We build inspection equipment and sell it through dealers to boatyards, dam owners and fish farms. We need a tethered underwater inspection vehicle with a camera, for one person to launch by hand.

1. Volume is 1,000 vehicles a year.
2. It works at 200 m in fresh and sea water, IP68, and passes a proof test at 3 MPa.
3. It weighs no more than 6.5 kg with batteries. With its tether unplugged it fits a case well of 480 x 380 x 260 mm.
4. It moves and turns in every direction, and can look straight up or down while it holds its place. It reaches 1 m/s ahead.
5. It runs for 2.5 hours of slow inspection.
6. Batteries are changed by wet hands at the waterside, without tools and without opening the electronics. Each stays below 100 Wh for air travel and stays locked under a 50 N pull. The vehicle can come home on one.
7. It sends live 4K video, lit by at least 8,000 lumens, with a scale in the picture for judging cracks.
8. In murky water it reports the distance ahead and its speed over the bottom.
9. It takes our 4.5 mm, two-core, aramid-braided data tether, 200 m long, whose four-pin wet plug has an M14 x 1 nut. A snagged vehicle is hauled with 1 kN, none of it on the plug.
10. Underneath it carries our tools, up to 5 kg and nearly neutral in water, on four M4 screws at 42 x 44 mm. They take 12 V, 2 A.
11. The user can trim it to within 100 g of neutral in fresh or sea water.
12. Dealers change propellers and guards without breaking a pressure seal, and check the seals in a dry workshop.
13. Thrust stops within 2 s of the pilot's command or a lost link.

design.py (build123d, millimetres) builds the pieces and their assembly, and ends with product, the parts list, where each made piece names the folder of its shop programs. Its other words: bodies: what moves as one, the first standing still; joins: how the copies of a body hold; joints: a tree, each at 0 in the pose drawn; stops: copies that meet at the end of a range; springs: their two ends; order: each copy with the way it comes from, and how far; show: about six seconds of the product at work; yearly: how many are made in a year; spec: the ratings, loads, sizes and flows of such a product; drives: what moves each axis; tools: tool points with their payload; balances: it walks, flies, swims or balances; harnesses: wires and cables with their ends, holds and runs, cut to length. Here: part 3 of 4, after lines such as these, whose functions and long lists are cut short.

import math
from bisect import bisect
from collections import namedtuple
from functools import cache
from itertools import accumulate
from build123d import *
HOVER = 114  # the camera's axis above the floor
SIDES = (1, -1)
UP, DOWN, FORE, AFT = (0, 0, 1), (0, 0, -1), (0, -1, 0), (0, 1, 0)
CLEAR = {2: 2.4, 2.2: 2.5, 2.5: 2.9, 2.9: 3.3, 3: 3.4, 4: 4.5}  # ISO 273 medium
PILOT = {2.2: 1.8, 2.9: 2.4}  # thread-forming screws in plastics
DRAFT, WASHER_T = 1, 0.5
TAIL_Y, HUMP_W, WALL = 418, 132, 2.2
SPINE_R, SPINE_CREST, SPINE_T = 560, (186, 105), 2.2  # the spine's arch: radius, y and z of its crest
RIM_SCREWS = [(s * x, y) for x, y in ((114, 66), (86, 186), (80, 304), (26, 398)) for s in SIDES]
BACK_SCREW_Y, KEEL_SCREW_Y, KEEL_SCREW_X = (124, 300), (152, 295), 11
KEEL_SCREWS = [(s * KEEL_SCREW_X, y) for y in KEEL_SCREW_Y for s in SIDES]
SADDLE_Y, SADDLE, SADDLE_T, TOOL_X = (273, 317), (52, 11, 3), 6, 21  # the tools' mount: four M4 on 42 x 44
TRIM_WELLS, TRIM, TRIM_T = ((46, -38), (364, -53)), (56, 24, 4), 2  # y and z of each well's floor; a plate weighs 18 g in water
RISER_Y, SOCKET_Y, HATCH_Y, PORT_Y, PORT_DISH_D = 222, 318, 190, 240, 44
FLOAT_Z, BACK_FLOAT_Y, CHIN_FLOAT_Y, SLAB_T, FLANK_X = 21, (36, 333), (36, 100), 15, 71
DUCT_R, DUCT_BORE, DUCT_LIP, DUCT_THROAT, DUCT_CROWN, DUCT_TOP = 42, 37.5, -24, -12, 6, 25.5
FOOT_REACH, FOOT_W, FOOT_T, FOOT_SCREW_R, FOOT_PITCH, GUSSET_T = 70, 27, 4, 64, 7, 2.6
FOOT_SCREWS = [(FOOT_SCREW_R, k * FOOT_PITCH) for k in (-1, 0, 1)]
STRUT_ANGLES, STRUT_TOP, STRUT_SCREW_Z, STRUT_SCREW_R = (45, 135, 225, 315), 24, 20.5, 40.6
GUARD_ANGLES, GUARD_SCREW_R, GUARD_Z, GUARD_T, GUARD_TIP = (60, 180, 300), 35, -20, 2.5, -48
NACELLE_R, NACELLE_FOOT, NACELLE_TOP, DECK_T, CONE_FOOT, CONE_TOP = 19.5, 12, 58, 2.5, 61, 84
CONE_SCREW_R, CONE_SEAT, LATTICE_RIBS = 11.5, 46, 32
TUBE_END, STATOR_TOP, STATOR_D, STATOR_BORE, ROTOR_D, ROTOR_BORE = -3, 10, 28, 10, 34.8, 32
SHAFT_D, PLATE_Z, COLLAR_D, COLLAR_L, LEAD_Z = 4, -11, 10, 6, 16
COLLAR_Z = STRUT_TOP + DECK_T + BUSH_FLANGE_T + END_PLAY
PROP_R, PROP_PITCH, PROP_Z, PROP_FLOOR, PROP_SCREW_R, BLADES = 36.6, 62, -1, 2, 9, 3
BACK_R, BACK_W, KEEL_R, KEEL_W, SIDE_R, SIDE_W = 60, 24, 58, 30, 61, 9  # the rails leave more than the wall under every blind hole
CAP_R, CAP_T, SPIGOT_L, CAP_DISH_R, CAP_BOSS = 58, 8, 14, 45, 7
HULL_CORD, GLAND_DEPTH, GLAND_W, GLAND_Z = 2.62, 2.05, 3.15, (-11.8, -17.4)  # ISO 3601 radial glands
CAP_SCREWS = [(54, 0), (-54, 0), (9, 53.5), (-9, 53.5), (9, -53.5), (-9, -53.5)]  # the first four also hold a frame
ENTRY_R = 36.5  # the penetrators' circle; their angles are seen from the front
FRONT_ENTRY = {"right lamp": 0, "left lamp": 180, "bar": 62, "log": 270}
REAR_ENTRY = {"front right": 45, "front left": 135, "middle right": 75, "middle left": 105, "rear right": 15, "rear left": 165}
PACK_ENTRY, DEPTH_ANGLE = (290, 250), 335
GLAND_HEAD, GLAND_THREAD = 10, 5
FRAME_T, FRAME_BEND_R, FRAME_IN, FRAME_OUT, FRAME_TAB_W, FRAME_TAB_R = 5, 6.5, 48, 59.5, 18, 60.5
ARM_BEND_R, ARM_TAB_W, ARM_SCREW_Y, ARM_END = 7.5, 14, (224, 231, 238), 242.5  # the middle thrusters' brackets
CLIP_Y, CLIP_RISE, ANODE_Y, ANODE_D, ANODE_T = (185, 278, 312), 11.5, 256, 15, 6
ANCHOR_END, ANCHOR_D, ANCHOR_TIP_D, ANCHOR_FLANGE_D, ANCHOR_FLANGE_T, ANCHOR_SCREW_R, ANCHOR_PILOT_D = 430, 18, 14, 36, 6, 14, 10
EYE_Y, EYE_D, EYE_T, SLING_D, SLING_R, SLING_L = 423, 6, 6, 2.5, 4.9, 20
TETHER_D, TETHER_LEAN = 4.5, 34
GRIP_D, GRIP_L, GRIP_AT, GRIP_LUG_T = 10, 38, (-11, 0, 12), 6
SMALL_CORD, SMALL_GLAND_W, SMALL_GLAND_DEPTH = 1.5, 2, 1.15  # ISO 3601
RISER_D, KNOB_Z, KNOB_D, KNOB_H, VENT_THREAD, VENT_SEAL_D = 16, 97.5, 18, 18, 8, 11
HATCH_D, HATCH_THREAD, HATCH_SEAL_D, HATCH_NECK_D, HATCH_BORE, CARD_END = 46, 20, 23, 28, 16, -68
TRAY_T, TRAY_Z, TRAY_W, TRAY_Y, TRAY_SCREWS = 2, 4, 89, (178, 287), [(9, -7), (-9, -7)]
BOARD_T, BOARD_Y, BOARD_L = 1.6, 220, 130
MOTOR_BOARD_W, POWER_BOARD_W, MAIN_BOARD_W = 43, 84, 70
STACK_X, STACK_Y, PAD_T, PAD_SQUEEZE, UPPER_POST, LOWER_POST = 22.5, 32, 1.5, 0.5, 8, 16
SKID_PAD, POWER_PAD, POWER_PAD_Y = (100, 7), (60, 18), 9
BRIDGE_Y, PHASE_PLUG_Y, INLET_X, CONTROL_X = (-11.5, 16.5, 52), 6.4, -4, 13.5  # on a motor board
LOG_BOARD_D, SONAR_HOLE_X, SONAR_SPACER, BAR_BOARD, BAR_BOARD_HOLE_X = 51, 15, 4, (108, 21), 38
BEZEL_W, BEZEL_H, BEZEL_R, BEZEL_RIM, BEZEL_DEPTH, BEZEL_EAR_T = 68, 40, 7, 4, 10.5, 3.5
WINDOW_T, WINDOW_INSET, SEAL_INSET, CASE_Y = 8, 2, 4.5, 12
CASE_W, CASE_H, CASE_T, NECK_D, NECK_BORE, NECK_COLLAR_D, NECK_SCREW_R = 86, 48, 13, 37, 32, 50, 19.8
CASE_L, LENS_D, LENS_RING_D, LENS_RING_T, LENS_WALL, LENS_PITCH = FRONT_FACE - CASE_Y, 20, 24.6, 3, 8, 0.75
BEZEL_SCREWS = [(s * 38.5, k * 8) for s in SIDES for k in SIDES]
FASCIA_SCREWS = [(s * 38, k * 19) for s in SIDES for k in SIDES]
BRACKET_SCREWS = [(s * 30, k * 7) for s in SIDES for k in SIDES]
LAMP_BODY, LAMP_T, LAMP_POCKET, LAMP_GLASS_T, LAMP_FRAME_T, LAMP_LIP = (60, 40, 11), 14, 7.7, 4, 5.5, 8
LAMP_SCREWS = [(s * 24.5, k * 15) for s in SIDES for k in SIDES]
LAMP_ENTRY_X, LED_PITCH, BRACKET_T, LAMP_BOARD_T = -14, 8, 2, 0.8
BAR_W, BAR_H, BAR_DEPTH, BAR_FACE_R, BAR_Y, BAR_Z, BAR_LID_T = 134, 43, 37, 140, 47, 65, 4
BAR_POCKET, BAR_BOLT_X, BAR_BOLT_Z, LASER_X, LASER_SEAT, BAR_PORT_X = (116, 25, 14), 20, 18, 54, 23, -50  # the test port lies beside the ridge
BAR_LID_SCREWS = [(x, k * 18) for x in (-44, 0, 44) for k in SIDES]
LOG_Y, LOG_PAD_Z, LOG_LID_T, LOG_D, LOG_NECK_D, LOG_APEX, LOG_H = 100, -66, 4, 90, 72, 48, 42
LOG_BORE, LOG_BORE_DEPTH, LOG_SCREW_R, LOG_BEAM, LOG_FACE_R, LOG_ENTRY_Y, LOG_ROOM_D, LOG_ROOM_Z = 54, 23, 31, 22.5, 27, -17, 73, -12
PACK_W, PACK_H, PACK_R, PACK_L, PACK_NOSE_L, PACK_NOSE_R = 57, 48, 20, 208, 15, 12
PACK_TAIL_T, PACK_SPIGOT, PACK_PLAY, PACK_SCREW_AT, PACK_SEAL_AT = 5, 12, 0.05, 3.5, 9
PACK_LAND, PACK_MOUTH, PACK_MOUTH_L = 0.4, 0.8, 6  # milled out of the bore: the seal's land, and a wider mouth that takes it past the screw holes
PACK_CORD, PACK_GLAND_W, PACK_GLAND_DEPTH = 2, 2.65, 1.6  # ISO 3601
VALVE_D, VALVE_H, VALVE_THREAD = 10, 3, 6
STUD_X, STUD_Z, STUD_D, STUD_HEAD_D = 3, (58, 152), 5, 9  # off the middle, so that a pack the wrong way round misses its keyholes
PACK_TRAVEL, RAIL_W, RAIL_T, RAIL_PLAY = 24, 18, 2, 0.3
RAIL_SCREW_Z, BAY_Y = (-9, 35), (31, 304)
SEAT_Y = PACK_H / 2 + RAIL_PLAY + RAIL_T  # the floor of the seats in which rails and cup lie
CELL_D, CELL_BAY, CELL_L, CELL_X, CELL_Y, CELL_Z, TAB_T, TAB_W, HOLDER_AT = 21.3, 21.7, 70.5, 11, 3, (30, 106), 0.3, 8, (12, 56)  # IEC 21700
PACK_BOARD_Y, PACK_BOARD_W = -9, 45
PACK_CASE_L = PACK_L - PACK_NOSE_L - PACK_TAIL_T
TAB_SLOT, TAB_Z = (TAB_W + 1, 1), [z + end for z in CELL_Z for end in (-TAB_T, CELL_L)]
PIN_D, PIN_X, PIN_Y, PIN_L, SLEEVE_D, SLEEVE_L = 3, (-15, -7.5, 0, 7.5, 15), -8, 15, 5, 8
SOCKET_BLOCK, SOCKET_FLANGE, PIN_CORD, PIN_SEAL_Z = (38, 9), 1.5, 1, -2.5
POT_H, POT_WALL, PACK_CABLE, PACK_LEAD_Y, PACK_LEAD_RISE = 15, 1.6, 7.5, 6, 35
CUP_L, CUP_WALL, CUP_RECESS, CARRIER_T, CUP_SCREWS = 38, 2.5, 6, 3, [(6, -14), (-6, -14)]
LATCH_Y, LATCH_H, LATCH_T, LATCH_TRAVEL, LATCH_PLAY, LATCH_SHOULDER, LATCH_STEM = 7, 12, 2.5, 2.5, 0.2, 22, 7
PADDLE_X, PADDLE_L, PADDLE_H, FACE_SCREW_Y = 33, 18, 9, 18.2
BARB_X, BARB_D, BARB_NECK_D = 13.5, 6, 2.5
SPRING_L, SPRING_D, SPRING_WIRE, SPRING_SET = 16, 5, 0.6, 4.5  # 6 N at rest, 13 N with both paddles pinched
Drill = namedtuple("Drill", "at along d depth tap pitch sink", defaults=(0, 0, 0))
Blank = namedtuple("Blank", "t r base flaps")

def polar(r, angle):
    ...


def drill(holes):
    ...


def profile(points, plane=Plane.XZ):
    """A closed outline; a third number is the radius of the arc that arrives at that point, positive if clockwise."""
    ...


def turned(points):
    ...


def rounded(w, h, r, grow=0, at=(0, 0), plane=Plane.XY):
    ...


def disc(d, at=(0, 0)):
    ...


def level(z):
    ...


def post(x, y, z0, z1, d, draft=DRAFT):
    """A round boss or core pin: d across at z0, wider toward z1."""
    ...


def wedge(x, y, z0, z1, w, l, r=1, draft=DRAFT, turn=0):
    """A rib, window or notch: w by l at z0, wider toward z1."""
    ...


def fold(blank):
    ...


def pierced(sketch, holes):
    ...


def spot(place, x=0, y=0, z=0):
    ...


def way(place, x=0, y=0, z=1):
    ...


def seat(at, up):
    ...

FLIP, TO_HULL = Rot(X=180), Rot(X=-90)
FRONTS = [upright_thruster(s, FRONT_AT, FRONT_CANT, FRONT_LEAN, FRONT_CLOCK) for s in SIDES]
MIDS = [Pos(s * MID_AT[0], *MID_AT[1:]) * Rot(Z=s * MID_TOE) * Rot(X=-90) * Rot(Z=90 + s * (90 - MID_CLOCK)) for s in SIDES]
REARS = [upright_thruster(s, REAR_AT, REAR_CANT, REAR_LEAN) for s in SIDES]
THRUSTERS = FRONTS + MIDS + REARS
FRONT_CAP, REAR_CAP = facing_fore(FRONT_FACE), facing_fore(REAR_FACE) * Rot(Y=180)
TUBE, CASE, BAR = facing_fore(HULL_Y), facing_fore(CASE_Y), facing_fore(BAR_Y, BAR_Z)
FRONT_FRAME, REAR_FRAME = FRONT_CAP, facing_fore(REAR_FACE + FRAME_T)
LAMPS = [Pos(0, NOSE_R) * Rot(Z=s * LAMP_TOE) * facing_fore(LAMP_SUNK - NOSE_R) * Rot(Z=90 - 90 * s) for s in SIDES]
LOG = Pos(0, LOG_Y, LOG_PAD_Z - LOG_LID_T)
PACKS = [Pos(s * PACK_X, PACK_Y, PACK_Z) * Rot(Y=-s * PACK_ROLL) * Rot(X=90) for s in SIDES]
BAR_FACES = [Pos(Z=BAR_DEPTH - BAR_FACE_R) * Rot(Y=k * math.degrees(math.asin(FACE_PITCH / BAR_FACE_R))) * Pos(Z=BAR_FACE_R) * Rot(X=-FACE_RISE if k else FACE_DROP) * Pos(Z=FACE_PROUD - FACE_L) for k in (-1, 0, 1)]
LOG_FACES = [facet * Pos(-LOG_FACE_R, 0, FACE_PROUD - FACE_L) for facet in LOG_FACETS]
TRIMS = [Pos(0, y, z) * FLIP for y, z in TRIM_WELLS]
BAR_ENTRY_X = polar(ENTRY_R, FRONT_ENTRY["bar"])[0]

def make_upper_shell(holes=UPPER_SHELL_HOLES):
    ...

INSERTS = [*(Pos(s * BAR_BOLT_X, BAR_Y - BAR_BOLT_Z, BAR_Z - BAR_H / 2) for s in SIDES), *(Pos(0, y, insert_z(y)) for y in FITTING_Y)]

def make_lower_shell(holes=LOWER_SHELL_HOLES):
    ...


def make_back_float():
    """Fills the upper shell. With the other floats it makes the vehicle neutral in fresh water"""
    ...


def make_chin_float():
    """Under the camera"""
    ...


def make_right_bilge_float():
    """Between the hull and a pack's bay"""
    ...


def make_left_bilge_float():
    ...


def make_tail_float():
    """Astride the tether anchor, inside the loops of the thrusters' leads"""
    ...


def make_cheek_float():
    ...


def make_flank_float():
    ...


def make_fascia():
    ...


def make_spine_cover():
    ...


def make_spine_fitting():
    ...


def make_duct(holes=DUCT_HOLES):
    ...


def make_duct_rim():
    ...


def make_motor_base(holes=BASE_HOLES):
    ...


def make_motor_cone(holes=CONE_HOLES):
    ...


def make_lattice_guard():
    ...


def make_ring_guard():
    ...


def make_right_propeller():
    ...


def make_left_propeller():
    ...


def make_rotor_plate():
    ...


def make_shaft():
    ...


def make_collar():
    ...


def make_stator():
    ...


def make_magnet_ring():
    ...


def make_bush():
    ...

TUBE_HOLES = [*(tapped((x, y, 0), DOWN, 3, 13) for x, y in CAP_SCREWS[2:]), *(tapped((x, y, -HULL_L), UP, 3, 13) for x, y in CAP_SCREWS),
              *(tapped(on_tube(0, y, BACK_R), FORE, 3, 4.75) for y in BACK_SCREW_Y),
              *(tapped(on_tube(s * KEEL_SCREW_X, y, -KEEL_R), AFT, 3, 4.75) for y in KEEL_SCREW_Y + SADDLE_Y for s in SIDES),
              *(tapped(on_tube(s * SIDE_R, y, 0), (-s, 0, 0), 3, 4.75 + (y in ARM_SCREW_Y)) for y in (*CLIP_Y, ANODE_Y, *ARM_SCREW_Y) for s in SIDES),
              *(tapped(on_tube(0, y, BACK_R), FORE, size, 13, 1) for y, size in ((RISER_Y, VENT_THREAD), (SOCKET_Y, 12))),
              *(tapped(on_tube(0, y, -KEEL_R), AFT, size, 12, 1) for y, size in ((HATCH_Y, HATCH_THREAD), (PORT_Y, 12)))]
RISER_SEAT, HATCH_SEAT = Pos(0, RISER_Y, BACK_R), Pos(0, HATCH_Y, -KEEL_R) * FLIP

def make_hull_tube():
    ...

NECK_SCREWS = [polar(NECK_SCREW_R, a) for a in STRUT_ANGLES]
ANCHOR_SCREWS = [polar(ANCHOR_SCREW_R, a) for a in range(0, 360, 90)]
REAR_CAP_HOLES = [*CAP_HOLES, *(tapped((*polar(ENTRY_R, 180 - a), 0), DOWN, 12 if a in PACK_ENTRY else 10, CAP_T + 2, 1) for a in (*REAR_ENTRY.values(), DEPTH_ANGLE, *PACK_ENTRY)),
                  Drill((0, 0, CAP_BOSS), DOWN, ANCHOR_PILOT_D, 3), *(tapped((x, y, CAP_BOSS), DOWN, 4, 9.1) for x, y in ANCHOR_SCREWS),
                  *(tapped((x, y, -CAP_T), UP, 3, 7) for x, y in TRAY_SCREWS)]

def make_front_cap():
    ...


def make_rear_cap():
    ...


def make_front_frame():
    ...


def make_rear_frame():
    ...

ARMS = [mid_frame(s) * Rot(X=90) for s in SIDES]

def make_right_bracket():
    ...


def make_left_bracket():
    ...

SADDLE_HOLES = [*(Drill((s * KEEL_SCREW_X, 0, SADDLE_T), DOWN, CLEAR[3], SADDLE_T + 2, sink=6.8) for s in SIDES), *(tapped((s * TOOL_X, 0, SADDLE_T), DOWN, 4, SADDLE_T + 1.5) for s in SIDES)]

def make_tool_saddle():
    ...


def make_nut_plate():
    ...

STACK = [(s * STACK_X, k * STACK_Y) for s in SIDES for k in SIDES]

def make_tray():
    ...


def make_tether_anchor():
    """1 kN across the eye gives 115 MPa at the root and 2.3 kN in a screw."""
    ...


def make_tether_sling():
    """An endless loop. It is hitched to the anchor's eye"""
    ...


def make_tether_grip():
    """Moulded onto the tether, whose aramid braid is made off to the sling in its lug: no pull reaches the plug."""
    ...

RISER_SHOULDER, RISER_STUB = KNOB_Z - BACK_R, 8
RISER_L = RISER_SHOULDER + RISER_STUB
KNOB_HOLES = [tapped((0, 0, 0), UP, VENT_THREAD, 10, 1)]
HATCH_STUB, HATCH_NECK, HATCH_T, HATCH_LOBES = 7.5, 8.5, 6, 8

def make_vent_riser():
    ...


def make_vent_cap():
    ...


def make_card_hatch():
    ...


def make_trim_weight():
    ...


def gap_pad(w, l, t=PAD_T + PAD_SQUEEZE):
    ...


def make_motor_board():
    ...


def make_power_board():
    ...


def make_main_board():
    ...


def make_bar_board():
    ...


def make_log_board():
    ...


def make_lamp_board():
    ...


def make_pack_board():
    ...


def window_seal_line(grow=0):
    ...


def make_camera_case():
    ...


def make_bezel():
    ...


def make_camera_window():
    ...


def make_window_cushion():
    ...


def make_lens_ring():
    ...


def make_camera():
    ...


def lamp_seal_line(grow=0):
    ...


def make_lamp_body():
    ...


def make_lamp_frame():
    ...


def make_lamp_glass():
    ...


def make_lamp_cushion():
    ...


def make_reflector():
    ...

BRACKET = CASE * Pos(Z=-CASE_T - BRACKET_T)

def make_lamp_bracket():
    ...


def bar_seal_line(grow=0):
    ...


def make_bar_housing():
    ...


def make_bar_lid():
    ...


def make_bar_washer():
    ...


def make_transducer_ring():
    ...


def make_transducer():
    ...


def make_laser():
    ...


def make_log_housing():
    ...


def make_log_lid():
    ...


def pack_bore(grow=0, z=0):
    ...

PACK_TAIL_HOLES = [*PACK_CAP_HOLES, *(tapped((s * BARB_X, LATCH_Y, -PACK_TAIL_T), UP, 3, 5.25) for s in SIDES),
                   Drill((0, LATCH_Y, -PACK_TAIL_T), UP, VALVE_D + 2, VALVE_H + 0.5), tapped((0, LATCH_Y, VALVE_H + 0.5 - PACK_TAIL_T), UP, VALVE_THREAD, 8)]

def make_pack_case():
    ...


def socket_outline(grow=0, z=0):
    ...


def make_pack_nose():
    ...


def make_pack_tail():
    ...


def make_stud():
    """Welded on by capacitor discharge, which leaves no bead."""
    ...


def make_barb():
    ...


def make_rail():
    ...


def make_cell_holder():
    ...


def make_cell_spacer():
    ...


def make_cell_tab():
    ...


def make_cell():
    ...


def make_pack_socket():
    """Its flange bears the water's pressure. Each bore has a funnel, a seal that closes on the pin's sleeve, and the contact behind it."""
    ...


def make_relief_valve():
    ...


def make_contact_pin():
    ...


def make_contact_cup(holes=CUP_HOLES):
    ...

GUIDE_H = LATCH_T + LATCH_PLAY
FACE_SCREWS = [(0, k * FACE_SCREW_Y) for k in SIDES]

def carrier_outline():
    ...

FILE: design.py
def pot(wall=0):
    """The trough behind the carrier, in which resin covers the solder joints and the end of the cable's jacket."""
    ends = (-CARRIER_T, -CARRIER_T - POT_H)[::-1 if wall else 1]
    return wedge(0, PIN_Y, *ends, 37 + 2 * wall, 8 + 2 * wall, 3 + wall, 0.6).fuse(wedge(0, 2, *ends, 11 + 2 * wall, 20 + 2 * wall, 3 + wall, 0.6))


def make_pin_carrier():
    with BuildPart() as carrier:
        extrude(carrier_outline(), -CARRIER_T)
        with BuildSketch():  # the rim round the socket, and the latches' guides, whose ends stop them
            add([socket_outline(SOCKET_FLANGE + 2.6), rounded(PACK_W, LATCH_H + 4.4, 1, at=(0, LATCH_Y)), *(disc(5.6, at) for at in FACE_SCREWS)])
            add(socket_outline(SOCKET_FLANGE + 0.8), mode=Mode.SUBTRACT)
            inner, outer = SPRING_L / 2 - LATCH_TRAVEL, LATCH_SHOULDER
            with Locations([(s * (inner + outer) / 2, LATCH_Y) for s in SIDES]):
                Rectangle(outer - inner, LATCH_H + 2 * LATCH_PLAY, mode=Mode.SUBTRACT)
            with Locations([(s * PACK_W / 2, LATCH_Y) for s in SIDES]):
                Rectangle(PACK_W / 2, LATCH_STEM + 2 * LATCH_PLAY, mode=Mode.SUBTRACT)
            add(carrier_outline(), mode=Mode.INTERSECT)
        extrude(amount=GUIDE_H)
        add([pot(POT_WALL), *(post(x, PIN_Y, SLEEVE_L, 0, SLEEVE_D - 0.1, 0.6) for x in PIN_X)])
        add(pot(), mode=Mode.SUBTRACT)
        with Locations((0, LATCH_Y, GUIDE_H / 2)):
            Box(SPRING_L + 0.4, SPRING_D + 0.4, SPRING_D + 0.3, mode=Mode.SUBTRACT)
        add([post(x, PIN_Y, SLEEVE_L, -CARRIER_T, PIN_D + 0.04, 0.6) for x in PIN_X], mode=Mode.SUBTRACT)
        for places, d in (([(s * BARB_X, LATCH_Y) for s in SIDES], BARB_D + 1), (FACE_SCREWS, PILOT[2.2])):
            with Locations(places):
                Cylinder(d / 2, 2 * SLEEVE_L, mode=Mode.SUBTRACT)
    return carrier.part


def make_pin_potting():
    with BuildPart() as resin:
        add(pot())
        with Locations([(x, PIN_Y) for x in PIN_X]):
            add(make_contact_pin(), mode=Mode.SUBTRACT)
    return resin.part


def make_cup_face():
    """Covers the latches and takes their pull."""
    with BuildPart() as face:
        extrude(pierced(carrier_outline() - socket_outline(SOCKET_FLANGE + 0.8), [(s * BARB_X, LATCH_Y, BARB_D + 1) for s in SIDES]), CARRIER_T)
        with Locations((0, LATCH_Y, -GUIDE_H / 2)):
            Box(SPRING_L + 0.4, SPRING_D + 0.4, SPRING_D + 0.3, mode=Mode.SUBTRACT)
        drill([Drill((x, y, CARRIER_T), DOWN, CLEAR[2.2], CARRIER_T + 1, sink=4.3) for x, y in FACE_SCREWS])
    return face.part


def make_latch():
    """Two face each other and are pinched together; a knock that would open one shuts the other."""
    half = [(SPRING_L / 2 - 2, 1.2), (SPRING_L / 2, 1.2), (SPRING_L / 2, LATCH_H / 2), (LATCH_SHOULDER, LATCH_H / 2), (LATCH_SHOULDER, LATCH_STEM / 2), (PADDLE_X + 1, LATCH_STEM / 2)]
    with BuildPart() as latch:
        with BuildSketch():
            Polygon(*((x, -y) for x, y in half), *half[::-1], align=None)
            with Locations((BARB_X + LATCH_TRAVEL, 0)):
                Circle(BARB_NECK_D / 2 + LATCH_TRAVEL + 0.15, mode=Mode.SUBTRACT)
        extrude(amount=LATCH_T)
        for k in SIDES:
            add(wedge(PADDLE_X + LATCH_T / 2, 0, k * PADDLE_L / 2, 0, LATCH_T - 0.3, PADDLE_H - 0.3, 0.9))
    return latch.part


def sleeve(bore, d, length):
    return turned([(bore / 2, 0), (d / 2, 0), (d / 2, length), (bore / 2, length)])


def make_latch_spring():
    return sleeve(SPRING_D - 2 * SPRING_WIRE, SPRING_D, SPRING_L)


# ---------------------------------------------------------------- standard parts and bought units
def screw(form, key, top, depth):
    """key: across the flats of a hexagon socket, or, if negative, across a cross recess."""
    with BuildPart() as piece:
        revolve(profile(form), Axis.Z)
        with BuildSketch(level(top)):
            if key > 0:
                RegularPolygon(key / 2, 6, major_radius=False)
            else:
                Rectangle(-key, 0.6)
                Rectangle(0.6, -key)
        extrude(amount=-depth, mode=Mode.SUBTRACT)
    return piece.part


KEY = {2: 1.5, 2.5: 2, 3: 2.5, 4: 3}


def shank(d, length):
    return [(0, -length), (0.38 * d, -length), (d / 2, 0.12 * d - length)]


def point(d, length):
    return [(0, -length), (0.1 * d, -length), (d / 2, 0.8 * d - length)]


@cache
def cap_screw(d, length):
    r = {2: 1.9, 2.5: 2.25, 3: 2.75, 4: 3.5}[d]
    return screw([*shank(d, length), (d / 2, 0), (r, 0), (r, 0.9 * d), (0.91 * r, d), (0, d)], KEY[d], d, 0.55 * d)


@cache
def button_screw(d, length):
    return screw([*shank(d, length), (d / 2, 0), (0.95 * d, 0), (0.95 * d, 0.25), (0.42 * d, 0.55 * d, -d), (0, 0.55 * d)], KEY[d] - 0.5, 0.55 * d, d / 3)


@cache
def sunk_screw(d, length):
    return screw([*shank(d, length), (d / 2, -0.62 * d), (1.12 * d, 0), (0, 0)], {2: 1.3, 2.5: 1.5, 3: 2, 4: 2.5}[d], 0, 0.4 * d)


@cache
def tapping_screw(d, length):
    return screw([*point(d, length), (d / 2, 0), (0.95 * d, 0), (0.95 * d, 0.48 * d), (0.63 * d, 0.83 * d), (0, 0.83 * d)], -d, 0.83 * d, 0.45 * d)


STRUT_SCREW_L = 9.5


def make_strut_screw():
    return screw([*point(2.2, STRUT_SCREW_L), (1.1, -1.05), (2.1, -0.05), (0, -0.05)], -2, 0, 0.8)


def make_set_screw():
    return screw([*shank(3, 3), (1.5, 0), (0, 0)], 1.5, 0, 1.2)


def make_lock_nut():
    with BuildPart() as nut:
        with BuildSketch():
            RegularPolygon(2.75, 6, major_radius=False)
        extrude(amount=2.4)
        revolve(profile([(0, 2.4), (2.6, 2.4), (2.2, 4), (0, 4)]), Axis.Z)
        Hole(1.5)
    return nut.part


def o_ring(bore, cord):
    with BuildPart() as ring:
        Torus((bore + cord) / 2, cord / 2)
    return ring.part


def laid_ring(line, cord=SMALL_CORD):
    """An O-ring as it lies in a groove that isn't round."""
    path = line.wire()
    with BuildPart() as ring:
        with BuildSketch(Plane(path @ 0, z_dir=path % 0)):
            Circle(cord / 2)
        sweep(path=path)
    return ring.part


def bulkhead_unit(size, flats, form, bore=0, thread=GLAND_THREAD, collar=5):
    """A unit with its own face seal, screwed into a wall at z = 0: thread, hexagon, and the form above it."""
    with BuildPart() as unit:
        revolve(profile([(0, -thread), (size / 2, -thread), (size / 2, 1), (form[0][0], 1), *form, (0, form[-1][1])]), Axis.Z)
        with BuildSketch():
            RegularPolygon(flats / 2, 6, major_radius=False)
        extrude(amount=collar)
        if bore:
            Hole(bore / 2)
    return unit.part


THIN_CABLE, THICK_CABLE, SOCKET_H, PLUG_H, ELBOW_H, ELBOW_L = 4, 6, 14, 42, 21.5, 13


def make_small_penetrator():
    return bulkhead_unit(8, 11, [(4.5, GLAND_HEAD - 1), (3.5, GLAND_HEAD)], THIN_CABLE)


def make_large_penetrator():
    return bulkhead_unit(10, 13, [(5.5, GLAND_HEAD - 1), (4.5, GLAND_HEAD)], THICK_CABLE)


def make_test_plug():
    """Gives way to the tester's hose."""
    return screw([*shank(8, GLAND_THREAD), (4, 0), (5.5, 0), (5.5, 4), (0, 4)], 5, 4, 3)


def make_depth_sensor():
    return bulkhead_unit(10, 13, [(5.5, 8), (2, 8), (2, 6)], thread=CAP_T + 4)


def make_wet_socket():
    return bulkhead_unit(12, 16, [(7.5, SOCKET_H), (7, SOCKET_H), (7, SOCKET_H + 8), (5, SOCKET_H + 8), (5, SOCKET_H + 2)], thread=7.5, collar=12)


def make_led():
    with BuildPart() as led:
        extrude(rounded(7, 7, 0.2), 0.75)
        revolve(profile([(0, 0.75), (3.4, 0.75), (0, 4.15, -3.4)]), Axis.Z)
    return led.part


READER, READER_PLUG, READER_SOCKET_H, GUARD_DISC_T = (14.4, 3.4, 0.2), (8, 4, 0.2), 6, 2


def make_reader_socket():
    with BuildPart() as socket:
        extrude(rounded(*READER_PLUG, 1.2), READER_SOCKET_H)
        extrude(rounded(*READER_PLUG, plane=level(READER_SOCKET_H)), -4.2, mode=Mode.SUBTRACT)
    return socket.part


def make_card_reader():
    """Plugged into the main board through the hatch."""
    end = spot(MAIN_BOARD, z=BOARD_T + READER_SOCKET_H).Z - CARD_END
    with BuildPart() as reader:
        extrude(rounded(*READER_PLUG, 0.01), -4)
        extrude(rounded(*READER), end - 2)
        extrude(rounded(11, 1, 0.2), end)
    return reader.part


def card_guard_blank():
    """Steadies the reader in the hatch's hole, and keeps a dropped card out of the hull."""
    return Blank(GUARD_DISC_T, 0, disc(HATCH_THREAD - 1.2) - rounded(*READER), [])


def make_card_guard():
    with BuildPart() as guard:
        fold(card_guard_blank())
    return guard.part


def make_pack_plug():
    with BuildPart() as plug:
        add(make_tether_plug())
        revolve(profile([(0, 16), (7.5, 16), (7.5, ELBOW_H + 3.5), (5.5, ELBOW_H + 5.5, -2), (0, ELBOW_H + 5.5)]), Axis.Z)
        add(Solid.make_cylinder(PACK_CABLE / 2 + 1.2, ELBOW_L, Plane((0, 0, ELBOW_H), z_dir=(1, 0, 0))))
    return plug.part


def make_tether_plug():
    return turned([(0, 9), (7, 9), (7, 0), (9.5, 0), (10, 0.5), (10, 14), (8.5, 16), (0, 16)])


def make_plug_boot():
    return turned([(0, 16), (8.5, 16), (8, 34), (4, PLUG_H, -16), (0, PLUG_H)])


def make_port_cap():
    return turned([(0, 9), (7, 9), (7, 0), (9, 0), (9, 11), (8, 12), (0, 12)])


def standoff(length, stud=0):
    with BuildPart() as spacer:
        with BuildSketch():
            RegularPolygon(2.75, 6, major_radius=False)
        extrude(amount=-length)
        Cylinder(1.5, 12 if stud else 2 * length, mode=Mode.SUBTRACT)
        if stud:
            with Locations((0, 0, -length - stud / 2)):
                Cylinder(1.5, stud)
    return spacer.part


CLIP_T = 1


def make_cable_clip():
    r = THICK_CABLE / 2
    with BuildPart() as clip:
        with BuildSketch(Plane.XZ):
            with Locations((CLIP_RISE / 2 - 2, CLIP_T)):
                Rectangle(CLIP_RISE + 4, 2 * CLIP_T)
            with Locations((CLIP_RISE, r + CLIP_T)):
                Circle(r + CLIP_T)
                Circle(r, mode=Mode.SUBTRACT)
        extrude(amount=4, both=True)
        Hole(CLEAR[3] / 2)
    return clip.part


# ---------------------------------------------------------------- where the copies lie
LIFT = Pos(Z=HOVER)


def copies(piece, frames=(Location(),), *places):
    """The piece at each of the places, in each of the frames."""
    return [LIFT * frame * place * piece for frame in (frames if isinstance(frames, (list, tuple)) else [frames]) for place in places or (Location(),)]


def entry(cap, angle):
    return cap * Pos(*polar(ENTRY_R, angle if cap is FRONT_CAP else 180 - angle))


BOAT = Location()
CAPS, TRAY = [FRONT_CAP, REAR_CAP], Pos(0, BOARD_Y, TRAY_Z)
MOTOR_BOARDS = [TRAY * Pos(s * STACK_X, 0, TRAY_T + PAD_T) for s in SIDES]
POWER_BOARD = TRAY * Pos(Z=-UPPER_POST) * Rot(Y=180)
MAIN_BOARD = POWER_BOARD * Pos(Z=BOARD_T + LOWER_POST)
BAR_PCB, LOG_PCB = BAR * Pos(Z=BAR_POCKET[2] - SONAR_SPACER) * FLIP, LOG * Pos(Z=SONAR_SPACER - LOG_BORE_DEPTH)
SONAR_POSTS = [*(BAR_PCB * Pos(s * BAR_BOARD_HOLE_X) for s in SIDES), *(LOG_PCB * Pos(s * SONAR_HOLE_X) for s in SIDES)]
FACES = [*(BAR * f for f in BAR_FACES), *(LOG * f for f in LOG_FACES)]
LASERS = [BAR * Pos(s * LASER_X, 0, LASER_SEAT) for s in SIDES]
SMALL_ENTRIES = [*(entry(FRONT_CAP, a) for a in FRONT_ENTRY.values()), *(lamp * Pos(LAMP_ENTRY_X, 0, -LAMP_T) * FLIP for lamp in LAMPS),
                 BAR * Pos(BAR_ENTRY_X, 0, -BAR_LID_T) * FLIP, LOG * Pos(0, LOG_ENTRY_Y, LOG_LID_T)]
TEST_PORTS = [*(lamp * Pos(-LAMP_ENTRY_X, 0, -LAMP_T) * FLIP for lamp in LAMPS), BAR * Pos(BAR_PORT_X, 0, -BAR_LID_T) * FLIP, LOG * Pos(0, -LOG_ENTRY_Y, LOG_LID_T)]
LARGE_ENTRIES, DEPTH_ENTRY = [entry(REAR_CAP, a) for a in REAR_ENTRY.values()], entry(REAR_CAP, DEPTH_ANGLE)
PACK_INLETS = [entry(REAR_CAP, a) * Rot(Z=90 + 90 * s) for s, a in zip(SIDES, PACK_ENTRY)]

SOCKETS = [Pos(0, SOCKET_Y, BACK_R), Pos(0, PORT_Y, -KEEL_R) * FLIP]
KNOB_SEAT = RISER_SEAT * Pos(Z=RISER_SHOULDER)
CLIPS = [Plane((s * SIDE_R, y, 0), x_dir=loop, z_dir=(s, 0, 0)).location for s in SIDES for y, loop in zip(CLIP_Y, (DOWN, DOWN, UP))]
ANODES, SADDLES = [seat((s * SIDE_R, ANODE_Y, 0), (s, 0, 0)) for s in SIDES], [Pos(0, y, -KEEL_R) * FLIP for y in SADDLE_Y]
SKIDS = [Plane((s * (TRAY_W / 2 + 2 * TRAY_T), sum(TRAY_Y) / 2, TRAY_Z - TRAY_T - SKID_PAD[1] / 2), x_dir=AFT, z_dir=(s, 0, 0)).location for s in SIDES]
SLING = Pos(0, EYE_Y, (EYE_D + ANCHOR_TIP_D) / 4 + 0.85) * Rot(Y=TETHER_LEAN)  # it bears on the eye
SEAL_Z = Pos(Z=SMALL_CORD / 2 - SMALL_GLAND_DEPTH - 0.17)  # a face seal, squeezed alike on both sides
PACK_ENDS = [Pos(Z=PACK_TAIL_T), Pos(Z=PACK_L - PACK_NOSE_L) * Rot(Y=180)]
RAIL_BOLTS = [pack * Pos(STUD_X, SEAT_Y + WALL, z + dz) * TO_HULL for pack in PACKS for z in STUD_Z for dz in RAIL_SCREW_Z]
PACK_PCB = Pos(0, PACK_BOARD_Y, PACK_TAIL_T + PACK_CASE_L / 2) * Rot(X=90)
CARRIERS = [pack * Pos(Z=-CUP_RECESS) for pack in PACKS]
LATCHES = [carrier * Pos(0, LATCH_Y, LATCH_PLAY / 2) * Rot(Z=90 - 90 * s * k) for s, carrier in zip(SIDES, CARRIERS) for k in SIDES]  # outer, inner
UNDER_FOOT = [Pos(x, y, DUCT_CROWN - FRAME_T) * FLIP for x, y in FOOT_SCREWS]
ON_FOOT = [Pos(x, y, DUCT_CROWN + FOOT_T) for x, y in FOOT_SCREWS]

if __name__ == "__main__":
    assembly = Compound(children=[
        *copies(make_hull_tube(), TUBE),  # Hull tube
        *copies(make_front_cap(), FRONT_CAP),  # Front cap
        *copies(make_rear_cap(), REAR_CAP),  # Rear cap
        *copies(o_ring(95, HULL_CORD), CAPS, *(Pos(Z=z) for z in GLAND_Z)),  # Hull seal
        *copies(make_front_frame(), FRONT_FRAME),  # Front frame
        *copies(make_rear_frame(), REAR_FRAME),  # Rear frame
        *copies(cap_screw(3, 20), FRONT_CAP, *(Pos(x, y, FRAME_T * (y > 0)) for x, y in CAP_SCREWS[2:])),  # Cap screw
        *copies(cap_screw(3, 20), REAR_CAP, *(Pos(x, y, FRAME_T * (y >= 0)) for x, y in CAP_SCREWS)),  # Cap screw
        *copies(cap_screw(3, 12), FRONT_CAP, *(Pos(x, y, FRAME_T) for x, y in CAP_SCREWS[:2])),  # Frame screw
        *copies(make_small_penetrator(), SMALL_ENTRIES),  # Small penetrator
        *copies(make_test_plug(), TEST_PORTS),  # Test plug
        *copies(make_large_penetrator(), LARGE_ENTRIES),  # Large penetrator
        *copies(make_depth_sensor(), DEPTH_ENTRY),  # Depth sensor
        *copies(make_tether_anchor(), REAR_CAP, Pos(Z=CAP_BOSS)),  # Tether anchor
        *copies(cap_screw(4, 14), REAR_CAP, *(Pos(x, y, CAP_BOSS + ANCHOR_FLANGE_T) for x, y in ANCHOR_SCREWS)),  # Anchor screw
        *copies(make_tether_sling(), SLING),  # Tether sling
        *copies(make_tether_grip(), SLING, Pos(GRIP_AT)),  # Tether grip
        *copies(make_wet_socket(), PACK_INLETS),  # Pack inlet
        *copies(make_pack_plug(), PACK_INLETS, Pos(Z=SOCKET_H)),  # Pack plug
        *copies(make_wet_socket(), SOCKETS),  # Wet socket
        *copies(make_tether_plug(), SOCKETS[0], Pos(Z=SOCKET_H)),  # Tether plug
        *copies(make_plug_boot(), SOCKETS[0], Pos(Z=SOCKET_H)),  # Plug body
        *copies(make_port_cap(), SOCKETS[1], Pos(Z=SOCKET_H)),  # Port cap
        *copies(o_ring(VENT_SEAL_D, SMALL_CORD), [RISER_SEAT, KNOB_SEAT * FLIP], SEAL_Z),  # Vent seal
        *copies(make_vent_riser(), RISER_SEAT),  # Vent riser
        *copies(make_vent_cap(), KNOB_SEAT),  # Vent cap
        *copies(o_ring(HATCH_SEAL_D, SMALL_CORD), HATCH_SEAT, SEAL_Z),  # Hatch seal
        *copies(make_card_hatch(), HATCH_SEAT),  # Card hatch
        *copies(make_cable_clip(), CLIPS),  # Cable clip
        *copies(button_screw(3, 6), CLIPS, Pos(Z=2 * CLIP_T)),  # Clip screw
        *copies(sleeve(CLEAR[3], ANODE_D, ANODE_T), ANODES),  # Anode
        *copies(button_screw(3, 10), ANODES, Pos(Z=ANODE_T)),  # Anode screw
        *copies(make_tool_saddle(), SADDLES),  # Tool saddle
        *copies(sunk_screw(3, 10), SADDLES, *(Pos(s * KEEL_SCREW_X, 0, SADDLE_T - 0.04) for s in SIDES)),  # Saddle screw
        *copies(make_trim_weight(), TRIMS),  # Trim weight
        *copies(button_screw(4, 16), TRIMS, Pos(Z=TRIM_T)),  # Trim screw
        *copies(make_tray(), TRAY),  # Tray
        *copies(button_screw(3, 8), REAR_CAP, *(Pos(x, y, -CAP_T - TRAY_T) * FLIP for x, y in TRAY_SCREWS)),  # Tray screw
        *copies(gap_pad(MOTOR_BOARD_W - 3, 12), MOTOR_BOARDS, *(Pos(0, y - 3, -PAD_T - PAD_SQUEEZE / 2) for y in BRIDGE_Y)),  # Gap pad
        *copies(gap_pad(*SKID_PAD), SKIDS),  # Skid pad
        *copies(gap_pad(*POWER_PAD, UPPER_POST + 2 * PAD_SQUEEZE), POWER_BOARD, Pos(0, POWER_PAD_Y, -UPPER_POST - PAD_SQUEEZE)),  # Power pad
        *copies(sleeve(3.2, 4.8, PAD_T), TRAY, *(Pos(x, y, TRAY_T) for x, y in STACK)),  # Pad spacer
        *copies(make_motor_board(), MOTOR_BOARDS),  # Motor board
        *copies(button_screw(3, 10), TRAY, *(Pos(x, y, TRAY_T + PAD_T + BOARD_T) for x, y in STACK)),  # Stack screw
        *copies(standoff(UPPER_POST, 6), TRAY, *(Pos(x, y) for x, y in STACK)),  # Short standoff
        *copies(make_power_board(), POWER_BOARD),  # Power board
        *copies(standoff(LOWER_POST), TRAY, *(Pos(x, y, -UPPER_POST - BOARD_T) for x, y in STACK)),  # Long standoff
        *copies(make_main_board(), MAIN_BOARD),  # Main board
        *copies(make_reader_socket(), MAIN_BOARD, Pos(0, HATCH_Y - BOARD_Y, BOARD_T)),  # Reader socket
        *copies(make_card_reader(), MAIN_BOARD, Pos(0, HATCH_Y - BOARD_Y, BOARD_T + READER_SOCKET_H)),  # Card reader
        *copies(make_card_guard(), HATCH_SEAT, Pos(Z=-HATCH_STUB - GUARD_DISC_T - 0.3)),  # Card guard
        *copies(button_screw(3, 6), MAIN_BOARD, *(Pos(x, y, BOARD_T) for x, y in STACK)),  # Board screw
        *copies(make_camera_case(), CASE),  # Camera case
        *copies(o_ring(47.5, SMALL_CORD), CASE, Pos(Z=3.2 - CASE_L)),  # Neck seal
        *copies(cap_screw(3, 14), FRONT_CAP, *(Pos(x, y, -CAP_T) * FLIP for x, y in NECK_SCREWS)),  # Neck screw
        *copies(make_camera(), CASE),  # Camera
        *copies(make_lens_ring(), CASE, Pos(Z=-LENS_RING_T - 0.2)),  # Lens ring
        *copies(laid_ring(window_seal_line()), CASE, SEAL_Z),  # Window seal
        *copies(make_camera_window(), CASE),  # Camera window
        *copies(make_window_cushion(), CASE, Pos(Z=WINDOW_T)),  # Window cushion
        *copies(make_bezel(), CASE),  # Bezel
        *copies(sunk_screw(2.5, 8), CASE, *(Pos(x, y, BEZEL_EAR_T - 0.05) for x, y in BEZEL_SCREWS)),  # Bezel screw
        *copies(make_fascia()),  # Fascia
        *copies(tapping_screw(2.9, 19), CASE, *(Pos(x, y, -CASE_T) * FLIP for x, y in FASCIA_SCREWS)),  # Fascia screw
        *copies(make_lamp_bracket(), BRACKET, Rot(Z=0), Rot(Z=180)),  # Lamp bracket
        *copies(cap_screw(3, 8), BRACKET, *(Pos(x, y) * FLIP for x, y in BRACKET_SCREWS)),  # Bracket screw
        *copies(make_lamp_body(), LAMPS),  # Lamp body
        *copies(make_lamp_board(), LAMPS, Pos(Z=-LAMP_POCKET)),  # Lamp board
        *copies(make_led(), LAMPS, *(Pos(s * LED_PITCH / 2, 0, LAMP_BOARD_T - LAMP_POCKET) for s in SIDES)),  # LED
        *copies(make_reflector(), LAMPS, Pos(Z=LAMP_BOARD_T - LAMP_POCKET)),  # Reflector
        *copies(laid_ring(lamp_seal_line()), LAMPS, SEAL_Z),  # Lamp seal
        *copies(make_lamp_glass(), LAMPS),  # Lamp glass
        *copies(make_lamp_cushion(), LAMPS, Pos(Z=LAMP_GLASS_T)),  # Lamp cushion
        *copies(make_lamp_frame(), LAMPS),  # Lamp frame
        *copies(cap_screw(2.5, 20), LAMPS, *(Pos(x, y, -LAMP_T - BRACKET_T) * FLIP for x, y in LAMP_SCREWS)),  # Lamp screw
        *copies(make_duct(), THRUSTERS),  # Duct
        *copies(make_duct_rim(), THRUSTERS, Pos(Z=DUCT_TOP)),  # Duct rim
        *copies(make_motor_base(), THRUSTERS),  # Motor base
        *copies(make_strut_screw(), THRUSTERS, *(Rot(Z=a) * Pos(STRUT_SCREW_R, 0, STRUT_SCREW_Z) * Rot(Y=90) for a in STRUT_ANGLES)),  # Strut screw
        *copies(make_bush(), THRUSTERS, Pos(Z=STRUT_TOP + DECK_T), Pos(Z=TUBE_END) * FLIP),  # Bush
        *copies(make_stator(), THRUSTERS),  # Stator
        *copies(make_magnet_ring(), THRUSTERS),  # Magnet ring
        *copies(make_rotor_plate(), THRUSTERS, Pos(Z=PLATE_Z)),  # Rotor plate
        *copies(make_shaft(), THRUSTERS, Pos(Z=PLATE_Z)),  # Shaft
        *copies(make_collar(), THRUSTERS, Pos(Z=COLLAR_Z)),  # Collar
        *copies(make_set_screw(), THRUSTERS, Pos(COLLAR_D / 2 - 0.02, 0, COLLAR_Z + COLLAR_L / 2) * Rot(Y=90)),  # Set screw
        *copies(make_right_propeller(), THRUSTERS[::2]),  # Right propeller
        *copies(make_left_propeller(), THRUSTERS[1::2]),  # Left propeller
        *copies(button_screw(3, 6), THRUSTERS, *(Pos(s * PROP_SCREW_R, 0, PLATE_Z - PROP_FLOOR) * FLIP for s in SIDES)),  # Propeller screw
        *copies(make_lattice_guard(), THRUSTERS),  # Lattice guard
        *copies(make_motor_cone(), THRUSTERS),  # Motor cone
        *copies(tapping_screw(2.9, 9.5), THRUSTERS, *(Pos(0, s * CONE_SCREW_R, CONE_SEAT + 2) for s in SIDES)),  # Cone screw
        *copies(make_ring_guard(), THRUSTERS),  # Ring guard
        *copies(tapping_screw(2.2, 8), THRUSTERS, *(Pos(*polar(GUARD_SCREW_R, a), GUARD_Z - GUARD_T) * FLIP for a in GUARD_ANGLES)),  # Guard screw
        *copies(make_nut_plate(), FRONTS, Pos(FOOT_SCREW_R, 0, DUCT_CROWN + FOOT_T)),  # Nut plate
        *copies(button_screw(3, 12), FRONTS, *UNDER_FOOT),  # Foot screw
        *copies(button_screw(3, 10), MIDS, *ON_FOOT),  # Middle foot screw
        *copies(button_screw(3, 8), REARS, *ON_FOOT),  # Rear foot screw
        *copies(make_right_bracket(), ARMS[0]),  # Right bracket
        *copies(make_left_bracket(), ARMS[1]),  # Left bracket
        *copies(cap_screw(3, 10), BOAT, *(seat((s * (SIDE_R + FRAME_T), y, 0), (s, 0, 0)) for s in SIDES for y in ARM_SCREW_Y)),  # Arm screw
        *copies(make_back_float()),  # Back float
        *copies(make_chin_float()),  # Chin float
        *copies(make_right_bilge_float()),  # Right bilge float
        *copies(make_left_bilge_float()),  # Left bilge float
        *copies(make_tail_float()),  # Tail float
        *copies(make_cheek_float(), BOAT, *(Rot(Y=a) * Pos(Z=-FLOAT_Z) for a in (0, 180))),  # Cheek float
        *copies(make_flank_float(), BOAT, *(Plane.YZ.offset(x).location for x in (FLANK_X, -FLANK_X - SLAB_T))),  # Flank float
        *copies(make_upper_shell()),  # Upper shell
        *copies(make_lower_shell()),  # Lower shell
        *copies(tapping_screw(2.9, 9.5), BOAT, *(Pos(x, y, -WALL) * FLIP for x, y in RIM_SCREWS)),  # Rim screw
        *copies(button_screw(3, 6), BOAT, *(Pos(0, y, BACK_R + WALL) for y in BACK_SCREW_Y), *(Pos(x, y, -KEEL_R - WALL) * FLIP for x, y in KEEL_SCREWS)),  # Shell screw
        *copies(sleeve(4, 5, -6), INSERTS + TRIMS),  # Insert
        *copies(make_spine_cover()),  # Spine cover
        *copies(make_spine_fitting(), INSERTS[2:], Pos(Z=SPINE_T)),  # Spine fitting
        *copies(make_bar_housing(), BAR),  # Bar housing
        *copies(laid_ring(bar_seal_line()), BAR * FLIP, SEAL_Z),  # Bar seal
        *copies(make_bar_lid(), BAR),  # Bar lid
        *copies(sunk_screw(2.5, 10), BAR, *(Pos(x, y, 0.05 - BAR_LID_T) * FLIP for x, y in BAR_LID_SCREWS)),  # Lid screw
        *copies(make_bar_board(), BAR_PCB),  # Bar board
        *copies(make_laser(), LASERS),  # Laser
        *copies(make_bar_washer(), INSERTS[:2], Pos(Z=BAR_H)),  # Bar washer
        *copies(sunk_screw(4, 50), INSERTS[:2], Pos(Z=BAR_H + 2.53)),  # Bar bolt
        *copies(make_transducer_ring(), FACES),  # Transducer ring
        *copies(make_transducer(), FACES),  # Transducer
        *copies(make_log_housing(), LOG),  # Log housing
        *copies(make_log_lid(), LOG),  # Log lid
        *copies(o_ring(51.5, SMALL_CORD), LOG, Pos(Z=-3)),  # Log seal
        *copies(make_log_board(), LOG_PCB),  # Log board
        *copies(button_screw(3, 14), LOG, *(Pos(*polar(LOG_SCREW_R, a), LOG_LID_T + WALL) for a in STRUT_ANGLES)),  # Log screw
        *copies(sleeve(2.2, 4, SONAR_SPACER), SONAR_POSTS, Pos(Z=-SONAR_SPACER)),  # Sonar spacer
        *copies(cap_screw(2, 10), SONAR_POSTS, Pos(Z=BOARD_T)),  # Sonar screw
        *copies(make_rail(), PACKS, *(Pos(STUD_X, SEAT_Y, z) * Rot(X=90) for z in STUD_Z)),  # Rail
        *copies(sunk_screw(3, 10), RAIL_BOLTS, Pos(Z=0.04 - WALL - RAIL_T) * FLIP),  # Rail screw
        *copies(sleeve(3.2, 7, WASHER_T), RAIL_BOLTS),  # Rail washer
        *copies(make_lock_nut(), RAIL_BOLTS, Pos(Z=WASHER_T)),  # Rail nut
        *copies(make_contact_cup(), PACKS),  # Contact cup
        *copies(tapping_screw(2.9, 8), PACKS, *(Pos(x, SEAT_Y + WALL, z) * TO_HULL for x, z in CUP_SCREWS)),  # Cup screw
        *copies(make_pin_carrier(), CARRIERS),  # Pin carrier
        *copies(make_contact_pin(), CARRIERS, *(Pos(x, PIN_Y) for x in PIN_X)),  # Contact pin
        *copies(make_latch(), LATCHES),  # Latch
        *copies(make_latch_spring(), LATCHES[::2], Pos(-SPRING_L / 2, 0, LATCH_T / 2) * Rot(Y=90)),  # Latch spring
        *copies(make_pin_potting(), CARRIERS),  # Pin potting
        *copies(make_cup_face(), CARRIERS, Pos(Z=GUIDE_H)),  # Cup face
        *copies(make_strut_screw(), CARRIERS, *(Pos(x, y, GUIDE_H + CARRIER_T) for x, y in FACE_SCREWS)),  # Latch screw
        *copies(make_pack_case(), PACKS, PACK_ENDS[0]),  # Pack case
        *copies(make_pack_tail(), PACKS, PACK_ENDS[0]),  # Pack tail
        *copies(make_pack_nose(), PACKS, PACK_ENDS[1]),  # Pack nose
        *copies(laid_ring(pack_bore(PACK_LAND - PACK_GLAND_DEPTH / 2), PACK_CORD), PACKS, *(end * Pos(Z=PACK_SEAL_AT) for end in PACK_ENDS)),  # Pack seal
        *copies(sunk_screw(2, 6), PACKS, *(end * Rot(Z=a) * Pos(0, PACK_H / 2 - 0.01, PACK_SCREW_AT) * TO_HULL for end in PACK_ENDS for a in (0, 180))),  # Pack screw
        *copies(make_stud(), PACKS, *(Pos(STUD_X, PACK_H / 2, z) * TO_HULL for z in STUD_Z)),  # Stud
        *copies(make_barb(), PACKS, *(Pos(s * BARB_X, LATCH_Y) * FLIP for s in SIDES)),  # Barb
        *copies(make_relief_valve(), PACKS, Pos(0, LATCH_Y, VALVE_H + 0.5) * FLIP),  # Relief valve
        *copies(make_pack_socket(), PACKS),  # Pack socket
        *copies(o_ring(SLEEVE_D - 0.2, PIN_CORD), PACKS, *(Pos(x, PIN_Y, PIN_SEAL_Z) for x in PIN_X)),  # Pin seal
        *copies(make_pack_board(), PACKS, PACK_PCB),  # Pack board
        *copies(make_cell(), PACKS, *(Pos(CELL_X, CELL_Y, z) for z in CELL_Z), *(Pos(-CELL_X, CELL_Y, z + CELL_L) * FLIP for z in CELL_Z)),  # Cell
        *copies(make_cell_tab(), PACKS, *(Pos(s * CELL_X, 0, z) for s in SIDES for z in TAB_Z)),  # Cell tab
        *copies(make_cell_holder(), PACKS, *(Pos(Z=z + along) for z in CELL_Z for along in HOLDER_AT)),  # Cell holder
        *copies(make_cell_spacer(), PACKS, Pos(Y=CELL_Y + CELL_D / 2 - PACK_PLAY) * Rot(X=90)),  # Cell spacer
    ])


# ---------------------------------------------------------------- the product
def at(place, x=0, y=0, z=0):
    return [round(v, 3) for v in spot(LIFT * place, x, y, z)]


def to(place, x=0, y=0, z=1):
    return [round(v, 6) for v in way(place, x, y, z)]


def nth(name, k, each=1):
    """The copies of a piece that belong to sub-assembly k."""
    return [f"{name}-{k * each + i + 1}" for i in range(each)]


def some(name, *numbers):
    return [f"{name}-{n}" for n in numbers]


def made(material, finish, *names, **more):
    return {name: {"folder": name.lower().replace(" ", "_"), "material": material, "finish": finish, **more} for name in names}


def thread(male, d, pitch, z0, z1):
    return {"male": male, "d": d, "pitch": pitch, "from": [0, 0, z0], "to": [0, 0, z1]}


def threads_of(holes):
    return [{"male": False, "d": h.tap, "pitch": h.pitch, "from": list(h.at), "to": list(Vector(h.at) + Vector(h.along) * h.depth)} for h in holes if h.tap]


def unit(name, material, finish, grams, *threads):
    return {"bought": name, "material": material, "finish": finish, "grams": grams, **({"threads": list(threads)} if threads else {})}


def put(names, source=None, travel=30):
    return {"put": [names] if isinstance(names, str) else names, **({"from": list(source), "travel": travel} if source else {})}


def group(name, *steps):
    return {"group": name, "steps": list(steps)}


ALU, SHEET, STEEL, NYLON = "aluminium 6061-T6", "aluminium 5052-H32", "stainless steel 316", "PA6-GF30"
GRAPHITE, BLACK, ANODISED = "#2b2c2f plastic", "#18181a plastic", "#1c1c1e anodised"
MOTOR = "frameless flooded outrunner motor 2810, 350 KV, 14.4 V 150 W, epoxy-coated stator and 12-pole magnet ring"
PLUG = "wet-mate tether plug, 4 pins, 60 V 4 A, with coupling nut"
GRIP = "moulded PUR tether grip with aramid sling, made off to the tether's braid, 1 kN"
INSERT = "wet-mate battery socket insert, 5 contacts of 3 mm, 15 A each, with seals for 5 mm sleeves"
# Screws in metal threads go in with a locking sealant, which keeps sea water off the bare threads and which no join names
SCREWS = {"Cap screw": "ISO4762 M3x20", "Neck screw": "ISO4762 M3x14", "Frame screw": "ISO4762 M3x12", "Arm screw": "ISO4762 M3x10", "Bracket screw": "ISO4762 M3x8", "Anchor screw": "ISO4762 M4x14",
          "Lamp screw": "ISO4762 M2.5x20", "Sonar screw": "ISO4762 M2x10", **dict.fromkeys(("Clip screw", "Board screw", "Propeller screw", "Shell screw"), "ISO7380 M3x6"),
          **dict.fromkeys(("Tray screw", "Rear foot screw"), "ISO7380 M3x8"), **dict.fromkeys(("Stack screw", "Anode screw", "Middle foot screw"), "ISO7380 M3x10"),
          "Foot screw": "ISO7380 M3x12", "Log screw": "ISO7380 M3x14", "Trim screw": "ISO7380 M4x16", **dict.fromkeys(("Rail screw", "Saddle screw"), "ISO10642 M3x10"),
          "Bezel screw": "ISO10642 M2.5x8", "Lid screw": "ISO10642 M2.5x10", "Bar bolt": "ISO10642 M4x50", "Pack screw": "ISO10642 M2x6", "Set screw": "ISO4026 M3x3",
          **dict.fromkeys(("Cone screw", "Rim screw"), "TAPPING 2.9x9.5"), "Fascia screw": "TAPPING 2.9x19", "Cup screw": "TAPPING 2.9x8", "Guard screw": "TAPPING 2.2x8",
          "Rail nut": "ISO10511 M3", "Rail washer": "ISO7089 M3"}
PIECES = {
    **made("PC-ABS", GRAPHITE, "Upper shell", "Lower shell", "Spine cover"), **made("PC-ABS", BLACK, "Fascia"), **made("PC", BLACK, "Motor cone"), **made("PC-ABS", "chrome", "Reflector"),
    **made("foam", "#3a3a3c foam", "Back float", "Chin float", "Cheek float", "Flank float", "Right bilge float", "Left bilge float", "Tail float"),  # rigid closed-cell PMI of 150 kg/m3, foamed in the mould, which bears 4 MPa
    **made(NYLON, GRAPHITE, "Duct"), **made(NYLON, BLACK, "Motor base", "Right propeller", "Left propeller", "Lattice guard", "Ring guard", "Contact cup", "Pin carrier", "Cup face", "Latch"),
    **made("rubber NBR", "black rubber", "Window cushion", "Lamp cushion", "Card guard"),
    **made(ALU, ANODISED, "Front cap", "Lamp body", "Lamp frame", "Bar lid", "Log lid", "Pack case", "Pack nose", "Rotor plate", "Stud", "Tether anchor"), **made("PVC", BLACK, "Bar housing", "Log housing"),
    **made(ALU, "dark grey anodised", "Camera case", "Bar washer"), **made(ALU, "#8f8d88 anodised", "Bezel", "Transducer ring", "Lens ring"), **made(ALU, "aluminium", "Duct rim"),
    **made(ALU, ANODISED, "Hull tube", threads=threads_of(TUBE_HOLES)), **made(ALU, ANODISED, "Rear cap", threads=threads_of(REAR_CAP_HOLES)),
    **made(ALU, ANODISED, "Pack tail", threads=threads_of(PACK_TAIL_HOLES)), **made(ALU, ANODISED, "Vent cap", threads=threads_of(KNOB_HOLES)),
    **made(ALU, ANODISED, "Tool saddle", threads=threads_of(SADDLE_HOLES)), **made(ALU, ANODISED, "Card hatch", threads=[thread(True, HATCH_THREAD, 1, -1.5, -HATCH_STUB)]),
    **made(ALU, ANODISED, "Vent riser", threads=[thread(True, VENT_THREAD, 1, -1.5, -RISER_STUB), thread(True, VENT_THREAD, 1, RISER_SHOULDER + 1.5, RISER_L)]),
    **made(ALU, ANODISED, "Spine fitting", threads=[thread(True, 4, 0.7, -2, -8)]), **made(STEEL, "stainless steel", "Barb", threads=[thread(True, 3, 0.5, -1.1, -4.5)]),
    **made(SHEET, ANODISED, "Front frame", "Rear frame", "Right bracket", "Left bracket", "Lamp bracket"), **made(SHEET, "aluminium", "Tray"),
    **made(STEEL, "stainless steel", "Shaft", "Collar", "Nut plate", "Trim weight"), **made(STEEL, "blackened steel", "Rail"),
    **made("stainless steel 304", "stainless steel", "Latch spring"), **made("brass C360", "gold", "Contact pin"), **made("PC-ABS", "white plastic", "Cell holder"),
    **made("G10 laminate", "#c9cf9a plastic", "Cell spacer"),

    **made("copper", "copper", "Cell tab"), **made("FR4", "green plastic", "Motor board", "Power board", "Main board", "Bar board", "Log board", "Pack board"), **made("FR4", "white plastic", "Lamp board"),
    **{name: {"bought": size, "material": STEEL, "finish": "stainless steel"} for name, size in SCREWS.items()},
    **{name: {"bought": size, "material": "rubber NBR", "finish": "black rubber"} for name, size in {
        "Hull seal": "ORING 95x2.62", "Neck seal": "ORING 47.5x1.5", "Log seal": "ORING 51.5x1.5", "Window seal": "O-ring 51 x 1.5, NBR 70", "Lamp seal": "O-ring 42 x 1.5, NBR 70",
        "Bar seal": "O-ring 86 x 1.5, NBR 70", "Pack seal": "O-ring 48 x 2, NBR 70", "Vent seal": "ORING 11x1.5", "Hatch seal": "ORING 23x1.5"}.items()},
    "Insert": {"bought": "INSERT M4x6"},
    **dict.fromkeys(("Strut screw", "Latch screw"), unit("countersunk thread-forming screw 2.2 x 9.5, A4", STEEL, "stainless steel", 0.3, thread(True, 2.2, -1, -1.05, -STRUT_SCREW_L))),
    "Pin potting": unit("polyurethane potting resin for subsea cable joints", "resin", BLACK, 8),
    "Anode": unit("zinc anode 15 x 6", "zinc", "zinc steel", 7),
    "Relief valve": unit("subsea relief valve M6 with O-ring, opens outward at 0.7 bar, 30 bar outside", ALU, ANODISED, 1.5, thread(True, VALVE_THREAD, 1, 0, -8)),
    "Small penetrator": unit("potted subsea cable penetrator M8x1 with O-ring, 30 bar, bonded to a 4 mm PUR jacket", ALU, ANODISED, 3, thread(True, 8, 1, 0, -GLAND_THREAD)),
    "Large penetrator": unit("potted subsea cable penetrator M10x1 with O-ring, 30 bar, bonded to a 6 mm PUR jacket", ALU, ANODISED, 4, thread(True, 10, 1, 0, -GLAND_THREAD)),
    "Test plug": unit("sealing plug M8x1 with O-ring, 30 bar, hexagon socket 5", ALU, ANODISED, 1.5, thread(True, 8, 1, 0, -GLAND_THREAD)),
    "Depth sensor": unit("depth and temperature sensor 30 bar, I2C 3.3 V, M10x1 bulkhead with O-ring", STEEL, "stainless steel", 12, thread(True, 10, 1, 0, -CAP_T - 4)),
    "Wet socket": unit("wet-mate bulkhead socket M12x1 with O-ring, 4 pins, 60 V 4 A", STEEL, "stainless steel", 24, thread(True, 12, 1, 0, -7.5), thread(True, 14, 1, SOCKET_H, SOCKET_H + 8)),
    "Tether plug": unit(PLUG, STEEL, "stainless steel", 16, thread(False, 14, 1, 0, 9)), "Plug body": unit(PLUG, NYLON, "dark grey plastic", 7),
    "Port cap": unit("sealing cap M14x1 for wet-mate socket", "acetal (POM)", BLACK, 2, thread(False, 14, 1, 0, 9)),
    "Pack inlet": unit("wet-mate bulkhead socket M12x1 with O-ring, 5 pins, 60 V 16 A, aluminium shell", ALU, ANODISED, 11, thread(True, 12, 1, 0, -7.5), thread(True, 14, 1, SOCKET_H, SOCKET_H + 8)),
    "Pack plug": unit("wet-mate angled plug, 5 pins, 60 V 16 A, with coupling nut, potted onto its cable", "TPU", BLACK, 12, thread(False, 14, 1, 0, 9)),
    "Tether grip": unit(GRIP, "TPU", "#d7e33a plastic", 6), "Tether sling": unit(GRIP, "aramid cord", "#18181a fabric", 1),
    "Cable clip": unit("nylon P-clip 6 mm, 8 wide, M3", "PA6", BLACK, 0.4),
    "Gap pad": unit("self-adhesive thermal gap pad 40 x 12 x 2, 3 W/m K", "silicone", "blue rubber", 2.6), "Power pad": unit("self-adhesive thermal gap pad 60 x 18 x 9, 3 W/m K", "silicone", "blue rubber", 26),
    "Skid pad": unit("self-adhesive thermal gap pad 100 x 7 x 2 with a slip film, 3 W/m K", "silicone", "blue rubber", 3.8),  # 0.35 K/W from the tray to the tube
    "Pad spacer": unit("spacer sleeve 3.2 x 4.8 x 1.5", "PA6", "white plastic", 0.02), "Sonar spacer": unit("spacer sleeve 2.2 x 4 x 4", "PA6", "white plastic", 0.04),
    "Short standoff": unit("male-female hexagon standoff M3 x 8 + 6", "brass C360", "brass", 1.7, thread(False, 3, 0.5, 0, -6), thread(True, 3, 0.5, -UPPER_POST, -UPPER_POST - 6)),
    "Long standoff": unit("hexagon standoff M3 x 16", "brass C360", "brass", 2.6, thread(False, 3, 0.5, 0, -LOWER_POST)),
    "Card reader": unit("push-push microSD reader on a plug-in stalk, with its card", "FR4", "nickel", 3.5), "Reader socket": unit("keyed board socket 2 x 4, 2 mm pitch", "PBT-GF30", BLACK, 0.5),
    "Camera": unit("4K camera module, 1/1.8 inch sensor, wide lens in an M20x0.75 barrel with a locating peg, USB 5 V 2 W", ALU, "#0e0e12 plastic", 45, thread(True, 20, 0.75, -0.5, -LENS_WALL)),
    "Camera window": unit("toughened glass 64 x 36 x 8, ground to 0.05 in thickness", "glass", "clear", 43), "Lamp glass": unit("toughened glass 54 x 35 x 4, ground to 0.05 in thickness", "glass", "clear", 16),
